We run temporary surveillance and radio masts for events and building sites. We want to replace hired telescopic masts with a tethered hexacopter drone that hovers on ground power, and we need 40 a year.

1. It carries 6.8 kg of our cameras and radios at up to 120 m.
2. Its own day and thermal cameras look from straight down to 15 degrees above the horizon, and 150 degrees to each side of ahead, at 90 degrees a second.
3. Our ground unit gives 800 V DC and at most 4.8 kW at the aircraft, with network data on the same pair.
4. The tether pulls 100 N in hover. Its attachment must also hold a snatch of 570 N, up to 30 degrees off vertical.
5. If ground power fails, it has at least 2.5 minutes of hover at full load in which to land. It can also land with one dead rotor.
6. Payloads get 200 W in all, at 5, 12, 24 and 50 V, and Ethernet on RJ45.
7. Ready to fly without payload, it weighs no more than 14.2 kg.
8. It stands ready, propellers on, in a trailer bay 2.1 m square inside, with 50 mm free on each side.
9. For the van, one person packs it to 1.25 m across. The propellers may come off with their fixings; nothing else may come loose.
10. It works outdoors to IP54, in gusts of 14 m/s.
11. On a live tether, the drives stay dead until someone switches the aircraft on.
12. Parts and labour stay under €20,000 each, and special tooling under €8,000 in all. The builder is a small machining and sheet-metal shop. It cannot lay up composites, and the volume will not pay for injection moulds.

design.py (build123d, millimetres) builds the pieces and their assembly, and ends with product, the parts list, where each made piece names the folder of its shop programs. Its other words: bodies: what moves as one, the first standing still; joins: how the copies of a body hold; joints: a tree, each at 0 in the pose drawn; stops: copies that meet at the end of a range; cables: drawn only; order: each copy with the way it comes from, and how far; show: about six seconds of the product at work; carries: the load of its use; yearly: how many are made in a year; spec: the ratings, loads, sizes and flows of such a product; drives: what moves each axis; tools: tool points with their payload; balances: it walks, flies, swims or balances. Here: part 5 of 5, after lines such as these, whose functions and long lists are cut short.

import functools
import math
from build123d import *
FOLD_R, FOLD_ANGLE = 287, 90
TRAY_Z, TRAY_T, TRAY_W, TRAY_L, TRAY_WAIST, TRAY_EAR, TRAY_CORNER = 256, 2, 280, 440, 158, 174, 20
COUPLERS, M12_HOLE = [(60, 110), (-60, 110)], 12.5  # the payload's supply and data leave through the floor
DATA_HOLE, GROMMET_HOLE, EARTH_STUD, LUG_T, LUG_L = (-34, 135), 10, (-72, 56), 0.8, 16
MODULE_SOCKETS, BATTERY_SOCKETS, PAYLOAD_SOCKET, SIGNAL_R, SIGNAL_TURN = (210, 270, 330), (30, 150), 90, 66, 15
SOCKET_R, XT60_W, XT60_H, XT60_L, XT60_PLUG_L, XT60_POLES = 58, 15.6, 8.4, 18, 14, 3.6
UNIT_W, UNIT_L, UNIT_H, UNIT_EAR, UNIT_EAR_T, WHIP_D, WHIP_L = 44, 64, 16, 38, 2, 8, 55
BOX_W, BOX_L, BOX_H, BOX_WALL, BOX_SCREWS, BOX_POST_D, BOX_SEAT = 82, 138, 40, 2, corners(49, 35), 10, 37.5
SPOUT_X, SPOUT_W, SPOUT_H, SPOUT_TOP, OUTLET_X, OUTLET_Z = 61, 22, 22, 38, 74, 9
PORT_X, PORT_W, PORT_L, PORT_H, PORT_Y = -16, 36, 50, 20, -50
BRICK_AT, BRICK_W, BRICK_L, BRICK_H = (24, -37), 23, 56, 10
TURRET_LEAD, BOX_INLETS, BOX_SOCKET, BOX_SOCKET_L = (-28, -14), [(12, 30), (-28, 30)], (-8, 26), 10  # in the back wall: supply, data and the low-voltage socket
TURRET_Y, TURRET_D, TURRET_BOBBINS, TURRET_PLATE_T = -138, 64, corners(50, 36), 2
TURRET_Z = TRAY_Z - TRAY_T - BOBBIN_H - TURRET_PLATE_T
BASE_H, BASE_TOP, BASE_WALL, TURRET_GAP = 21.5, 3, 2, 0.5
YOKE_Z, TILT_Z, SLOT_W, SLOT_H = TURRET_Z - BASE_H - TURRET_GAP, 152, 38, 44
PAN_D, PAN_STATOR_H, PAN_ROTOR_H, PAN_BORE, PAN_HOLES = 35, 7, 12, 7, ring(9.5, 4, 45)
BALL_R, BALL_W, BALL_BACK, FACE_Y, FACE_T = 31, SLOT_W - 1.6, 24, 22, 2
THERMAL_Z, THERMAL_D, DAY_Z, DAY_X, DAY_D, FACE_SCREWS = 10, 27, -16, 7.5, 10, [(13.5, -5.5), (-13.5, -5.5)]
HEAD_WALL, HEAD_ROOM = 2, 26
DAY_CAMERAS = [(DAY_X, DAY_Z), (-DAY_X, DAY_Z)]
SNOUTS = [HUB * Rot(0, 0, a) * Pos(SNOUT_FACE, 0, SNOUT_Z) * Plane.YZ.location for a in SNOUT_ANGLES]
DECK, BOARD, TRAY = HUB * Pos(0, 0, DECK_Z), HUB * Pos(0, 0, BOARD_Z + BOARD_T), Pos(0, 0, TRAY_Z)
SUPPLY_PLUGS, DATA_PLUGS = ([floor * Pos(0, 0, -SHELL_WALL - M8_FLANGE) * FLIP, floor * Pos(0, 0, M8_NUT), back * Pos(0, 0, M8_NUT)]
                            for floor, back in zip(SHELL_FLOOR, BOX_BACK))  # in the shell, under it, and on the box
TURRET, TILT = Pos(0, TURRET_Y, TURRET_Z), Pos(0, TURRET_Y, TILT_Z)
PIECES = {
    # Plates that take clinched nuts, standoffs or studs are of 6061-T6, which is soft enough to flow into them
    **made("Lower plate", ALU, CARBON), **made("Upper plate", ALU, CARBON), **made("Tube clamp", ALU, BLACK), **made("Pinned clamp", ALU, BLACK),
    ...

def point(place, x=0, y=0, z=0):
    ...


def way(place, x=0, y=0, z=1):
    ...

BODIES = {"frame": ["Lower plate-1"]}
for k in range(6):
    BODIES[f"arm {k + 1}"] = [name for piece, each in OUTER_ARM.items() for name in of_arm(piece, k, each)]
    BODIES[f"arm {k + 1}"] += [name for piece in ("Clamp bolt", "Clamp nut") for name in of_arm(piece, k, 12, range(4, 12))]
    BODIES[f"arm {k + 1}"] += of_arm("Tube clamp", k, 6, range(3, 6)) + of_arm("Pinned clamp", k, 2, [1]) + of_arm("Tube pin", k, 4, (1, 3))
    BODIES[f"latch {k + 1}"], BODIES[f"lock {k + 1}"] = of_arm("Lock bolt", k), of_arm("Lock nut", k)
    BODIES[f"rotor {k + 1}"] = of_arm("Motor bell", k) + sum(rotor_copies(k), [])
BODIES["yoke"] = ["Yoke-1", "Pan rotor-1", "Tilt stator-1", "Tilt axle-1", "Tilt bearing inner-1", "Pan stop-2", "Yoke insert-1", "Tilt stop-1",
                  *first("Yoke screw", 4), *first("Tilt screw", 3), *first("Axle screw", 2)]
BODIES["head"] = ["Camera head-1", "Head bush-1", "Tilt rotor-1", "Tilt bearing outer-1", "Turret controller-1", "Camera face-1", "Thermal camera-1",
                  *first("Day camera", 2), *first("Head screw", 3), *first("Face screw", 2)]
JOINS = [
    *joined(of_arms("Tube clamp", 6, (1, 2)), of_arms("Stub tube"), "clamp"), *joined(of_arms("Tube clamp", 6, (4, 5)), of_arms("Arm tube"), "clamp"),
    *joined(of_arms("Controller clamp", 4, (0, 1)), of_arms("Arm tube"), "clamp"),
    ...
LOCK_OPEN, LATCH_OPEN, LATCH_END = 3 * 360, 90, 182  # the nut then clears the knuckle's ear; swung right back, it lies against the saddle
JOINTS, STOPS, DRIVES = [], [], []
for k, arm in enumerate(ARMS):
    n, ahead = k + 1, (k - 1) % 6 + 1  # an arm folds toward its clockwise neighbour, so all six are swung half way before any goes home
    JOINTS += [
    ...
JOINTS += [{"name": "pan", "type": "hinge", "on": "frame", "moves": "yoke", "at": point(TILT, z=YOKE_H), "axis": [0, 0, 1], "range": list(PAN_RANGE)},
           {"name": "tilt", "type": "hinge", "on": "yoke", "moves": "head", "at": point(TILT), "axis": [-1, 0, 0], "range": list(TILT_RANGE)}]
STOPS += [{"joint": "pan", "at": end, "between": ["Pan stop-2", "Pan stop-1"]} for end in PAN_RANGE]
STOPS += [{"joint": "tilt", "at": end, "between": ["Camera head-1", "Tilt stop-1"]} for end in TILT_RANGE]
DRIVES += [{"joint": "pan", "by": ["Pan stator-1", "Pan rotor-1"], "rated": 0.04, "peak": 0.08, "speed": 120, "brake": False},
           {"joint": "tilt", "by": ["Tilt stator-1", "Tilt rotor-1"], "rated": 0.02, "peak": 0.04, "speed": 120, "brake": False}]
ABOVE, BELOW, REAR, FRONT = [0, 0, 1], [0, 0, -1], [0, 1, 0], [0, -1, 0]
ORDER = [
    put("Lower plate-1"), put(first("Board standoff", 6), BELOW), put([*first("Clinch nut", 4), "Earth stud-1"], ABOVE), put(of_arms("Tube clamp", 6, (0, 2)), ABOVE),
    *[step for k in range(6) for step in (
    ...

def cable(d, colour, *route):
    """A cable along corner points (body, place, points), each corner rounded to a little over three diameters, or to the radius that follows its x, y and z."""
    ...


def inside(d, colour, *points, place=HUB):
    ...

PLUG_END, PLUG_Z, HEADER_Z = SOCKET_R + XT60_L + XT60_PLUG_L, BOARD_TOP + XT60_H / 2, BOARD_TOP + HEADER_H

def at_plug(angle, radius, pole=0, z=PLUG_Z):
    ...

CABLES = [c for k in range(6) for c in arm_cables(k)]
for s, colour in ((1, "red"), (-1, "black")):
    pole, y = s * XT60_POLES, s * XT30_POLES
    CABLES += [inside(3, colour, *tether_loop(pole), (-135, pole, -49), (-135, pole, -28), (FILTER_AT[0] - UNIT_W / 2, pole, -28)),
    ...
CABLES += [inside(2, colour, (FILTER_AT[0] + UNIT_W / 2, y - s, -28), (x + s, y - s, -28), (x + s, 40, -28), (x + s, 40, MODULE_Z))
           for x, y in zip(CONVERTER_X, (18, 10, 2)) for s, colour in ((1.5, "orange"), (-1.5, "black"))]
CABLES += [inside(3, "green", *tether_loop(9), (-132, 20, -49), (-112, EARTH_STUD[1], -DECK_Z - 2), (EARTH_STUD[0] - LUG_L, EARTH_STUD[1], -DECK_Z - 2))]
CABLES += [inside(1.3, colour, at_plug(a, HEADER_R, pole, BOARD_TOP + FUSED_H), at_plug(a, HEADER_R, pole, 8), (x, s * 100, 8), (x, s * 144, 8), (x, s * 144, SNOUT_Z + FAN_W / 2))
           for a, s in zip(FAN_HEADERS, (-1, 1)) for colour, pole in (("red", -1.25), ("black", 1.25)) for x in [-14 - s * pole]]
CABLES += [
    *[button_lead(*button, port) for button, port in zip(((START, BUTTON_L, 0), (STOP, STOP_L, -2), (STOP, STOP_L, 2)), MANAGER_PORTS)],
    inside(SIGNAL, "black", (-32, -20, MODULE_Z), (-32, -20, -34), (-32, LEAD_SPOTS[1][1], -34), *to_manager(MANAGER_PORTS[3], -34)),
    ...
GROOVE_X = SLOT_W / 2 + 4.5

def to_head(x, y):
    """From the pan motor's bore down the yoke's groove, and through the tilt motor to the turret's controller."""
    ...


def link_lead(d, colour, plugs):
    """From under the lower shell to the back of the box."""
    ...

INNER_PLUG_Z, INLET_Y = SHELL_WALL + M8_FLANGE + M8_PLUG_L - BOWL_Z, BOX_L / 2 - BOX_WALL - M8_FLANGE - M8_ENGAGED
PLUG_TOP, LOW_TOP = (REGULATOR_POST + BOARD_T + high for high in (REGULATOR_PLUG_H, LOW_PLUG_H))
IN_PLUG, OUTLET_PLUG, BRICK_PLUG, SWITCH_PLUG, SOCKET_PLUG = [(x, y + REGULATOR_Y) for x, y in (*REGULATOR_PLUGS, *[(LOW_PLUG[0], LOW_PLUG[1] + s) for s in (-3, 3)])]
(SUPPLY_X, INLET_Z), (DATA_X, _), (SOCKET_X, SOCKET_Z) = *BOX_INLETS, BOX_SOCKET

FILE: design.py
CABLES += [
    # Each has a loop that lets the lower shell drop clear
    inside(4.5, "black", at_plug(PAYLOAD_SOCKET, PLUG_END), at_plug(PAYLOAD_SOCKET, 126), at_plug(PAYLOAD_SOCKET, 126, z=-40), (100, 126, -40), (100, 80, -50), (*COUPLERS[0], -58),
           (*COUPLERS[0], INNER_PLUG_Z)),
    inside(3.5, "blue", (-UNIT_W / 2, DATA_HOLE[1], 32), (*DATA_HOLE, 32), (*DATA_HOLE, -40), (-100, 126, -45), (-100, 84, -55), (*COUPLERS[1], -62), (*COUPLERS[1], INNER_PLUG_Z)),
    link_lead(4.5, "black", SUPPLY_PLUGS), link_lead(3.5, "blue", DATA_PLUGS),
    # The leads in the box are long enough to be plugged in with the cover lying beside the board
    inside(3.5, "blue", (DATA_X, INLET_Y, INLET_Z), (DATA_X, 6, INLET_Z), (-20, -12, 15), (-20, PORT_Y + PORT_L / 2, 15), place=TRAY),
    *[inside(2, "red", *points, place=TRAY) for points in (
        [(SUPPLY_X, INLET_Y, INLET_Z), (SUPPLY_X, 30, INLET_Z), (35, 30, INLET_Z), (35, IN_PLUG[1], INLET_Z), (*IN_PLUG, INLET_Z), (*IN_PLUG, PLUG_TOP)],
        [(*OUTLET_PLUG, PLUG_TOP), (*OUTLET_PLUG, 35.5), (29, -8, 35.5), (29, -8, OUTLET_Z + 4), (OUTLET_X - XT60_L, -2, OUTLET_Z + 4)],
        [(*BRICK_PLUG, PLUG_TOP), (*BRICK_PLUG, 33), (20, -24, 33), (20, -24, BRICK_H)],
        [(*SWITCH_PLUG, LOW_TOP), (*SWITCH_PLUG, 28.5), (-6, -40, 28.5), (-6, -40, PORT_H)],
        [(SOCKET_X + 2, BOX_L / 2 - BOX_SOCKET_L, SOCKET_Z + 2), (SOCKET_X + 2, 30, SOCKET_Z + 2), (*SOCKET_PLUG, 28.5), (*SOCKET_PLUG, LOW_TOP)],
        [(SOCKET_X - 2, BOX_L / 2 - BOX_SOCKET_L, SOCKET_Z + 2), (SOCKET_X - 2, 40, SOCKET_Z + 2), (SOCKET_X - 2, 0, 24), (BRICK_AT[0], -52, 24), (BRICK_AT[0], -52, BRICK_H)])],
    *[cable(1, colour, ("frame", Pos(s, 0, 0), [(TURRET_LEAD[0], PORT_Y + PORT_L / 2, TRAY_Z + 7), (*TURRET_LEAD, TRAY_Z + 7), (*TURRET_LEAD, TURRET_Z + 7), (0, TURRET_Y, TURRET_Z + 7)]),
            *to_head(s, 0.6)) for s, colour in ((0.6, "red"), (-0.6, "black"))],
    cable(1, "white", ("frame", TURRET, [(0, -PAN_BORE / 2, -BASE_TOP - 2), (0, -0.6, -BASE_TOP - 8)]), *to_head(0, -0.6)),
    cable(1, "white", ("yoke", TILT, [(SLOT_W / 2, -1.8, 10), (GROOVE_X, -1.8, 6), (GROOVE_X, -1.8, -1.2), (SLOT_W / 2, -0.7, -1.2)]),
          ("head", TILT, [(3, -0.7, -1.2), (3, HEAD_ROOM - 8, -1.2)])),
    *[cable(1.2, "black", ("head", TILT, [start, (start[0] / 2, -4, start[2] * 0.8), (start[0] / 2, HEAD_ROOM - 8, start[2] * 0.8)]))
      for start in [(0, 16 - FACE_Y - FACE_T, THERMAL_Z)] + [(x * 0.6, 9 - FACE_Y - FACE_T, z) for x, z in DAY_CAMERAS]],
]

SPIN = 1080
product = {
    "name": "Tethered hexacopter",
    "yearly": 40,
    "pieces": PIECES,
    "bodies": BODIES,
    "joins": JOINS,
    "joints": JOINTS,
    "stops": STOPS,
    "drives": DRIVES,
    "tools": [{"on": "Tray-1", "at": [0, 0, TRAY_Z], "payload_kg": 6.8}],
    "balances": True,
    "cables": CABLES,
    "order": ORDER,
    "carries": [{"on": ["Tray-1"], "newtons": 67}],
    "show": [*[{"move": {f"{joint} {n}": to for n in range(1, 7)}, "seconds": seconds}
               for joint, to, seconds in (("lock", LOCK_OPEN, 0.3), ("latch", LATCH_OPEN, 0.3), ("fold", FOLD_ANGLE, 0.9), ("fold", 0, 0.9), ("latch", 0, 0.3), ("lock", 0, 0.3))],
             *[{"move": {**{f"rotor {n}": SPIN * (i + 1) for n in range(1, 7)}, "pan": pan, "tilt": tilt}, "seconds": 1.2, "steady": True}
               for i, (pan, tilt) in enumerate(((-90, -20), (90, -70), (0, 0)))]],
    "spec": {"grams": 14200, "size": [1981, None, None], "volts": 800, "watts": 4800, "ip": 54,
             "flows": [{"of": "air", "bar": 0, "in": point(SNOUTS[0], 0, 12, -6), "out": point(SNOUTS[1], 0, 12, -6), "bore": 5}],
             "loads": [{"on": "Motor plate-1", "newtons": 120, "way": ABOVE}, {"on": "Tether hoop-1", "newtons": 100, "way": BELOW},
                       {"on": "Tether hoop-1", "newtons": 570, "way": way(Rot(0, -30, 0), z=-1)}]},  # full thrust at the end of the tether
}
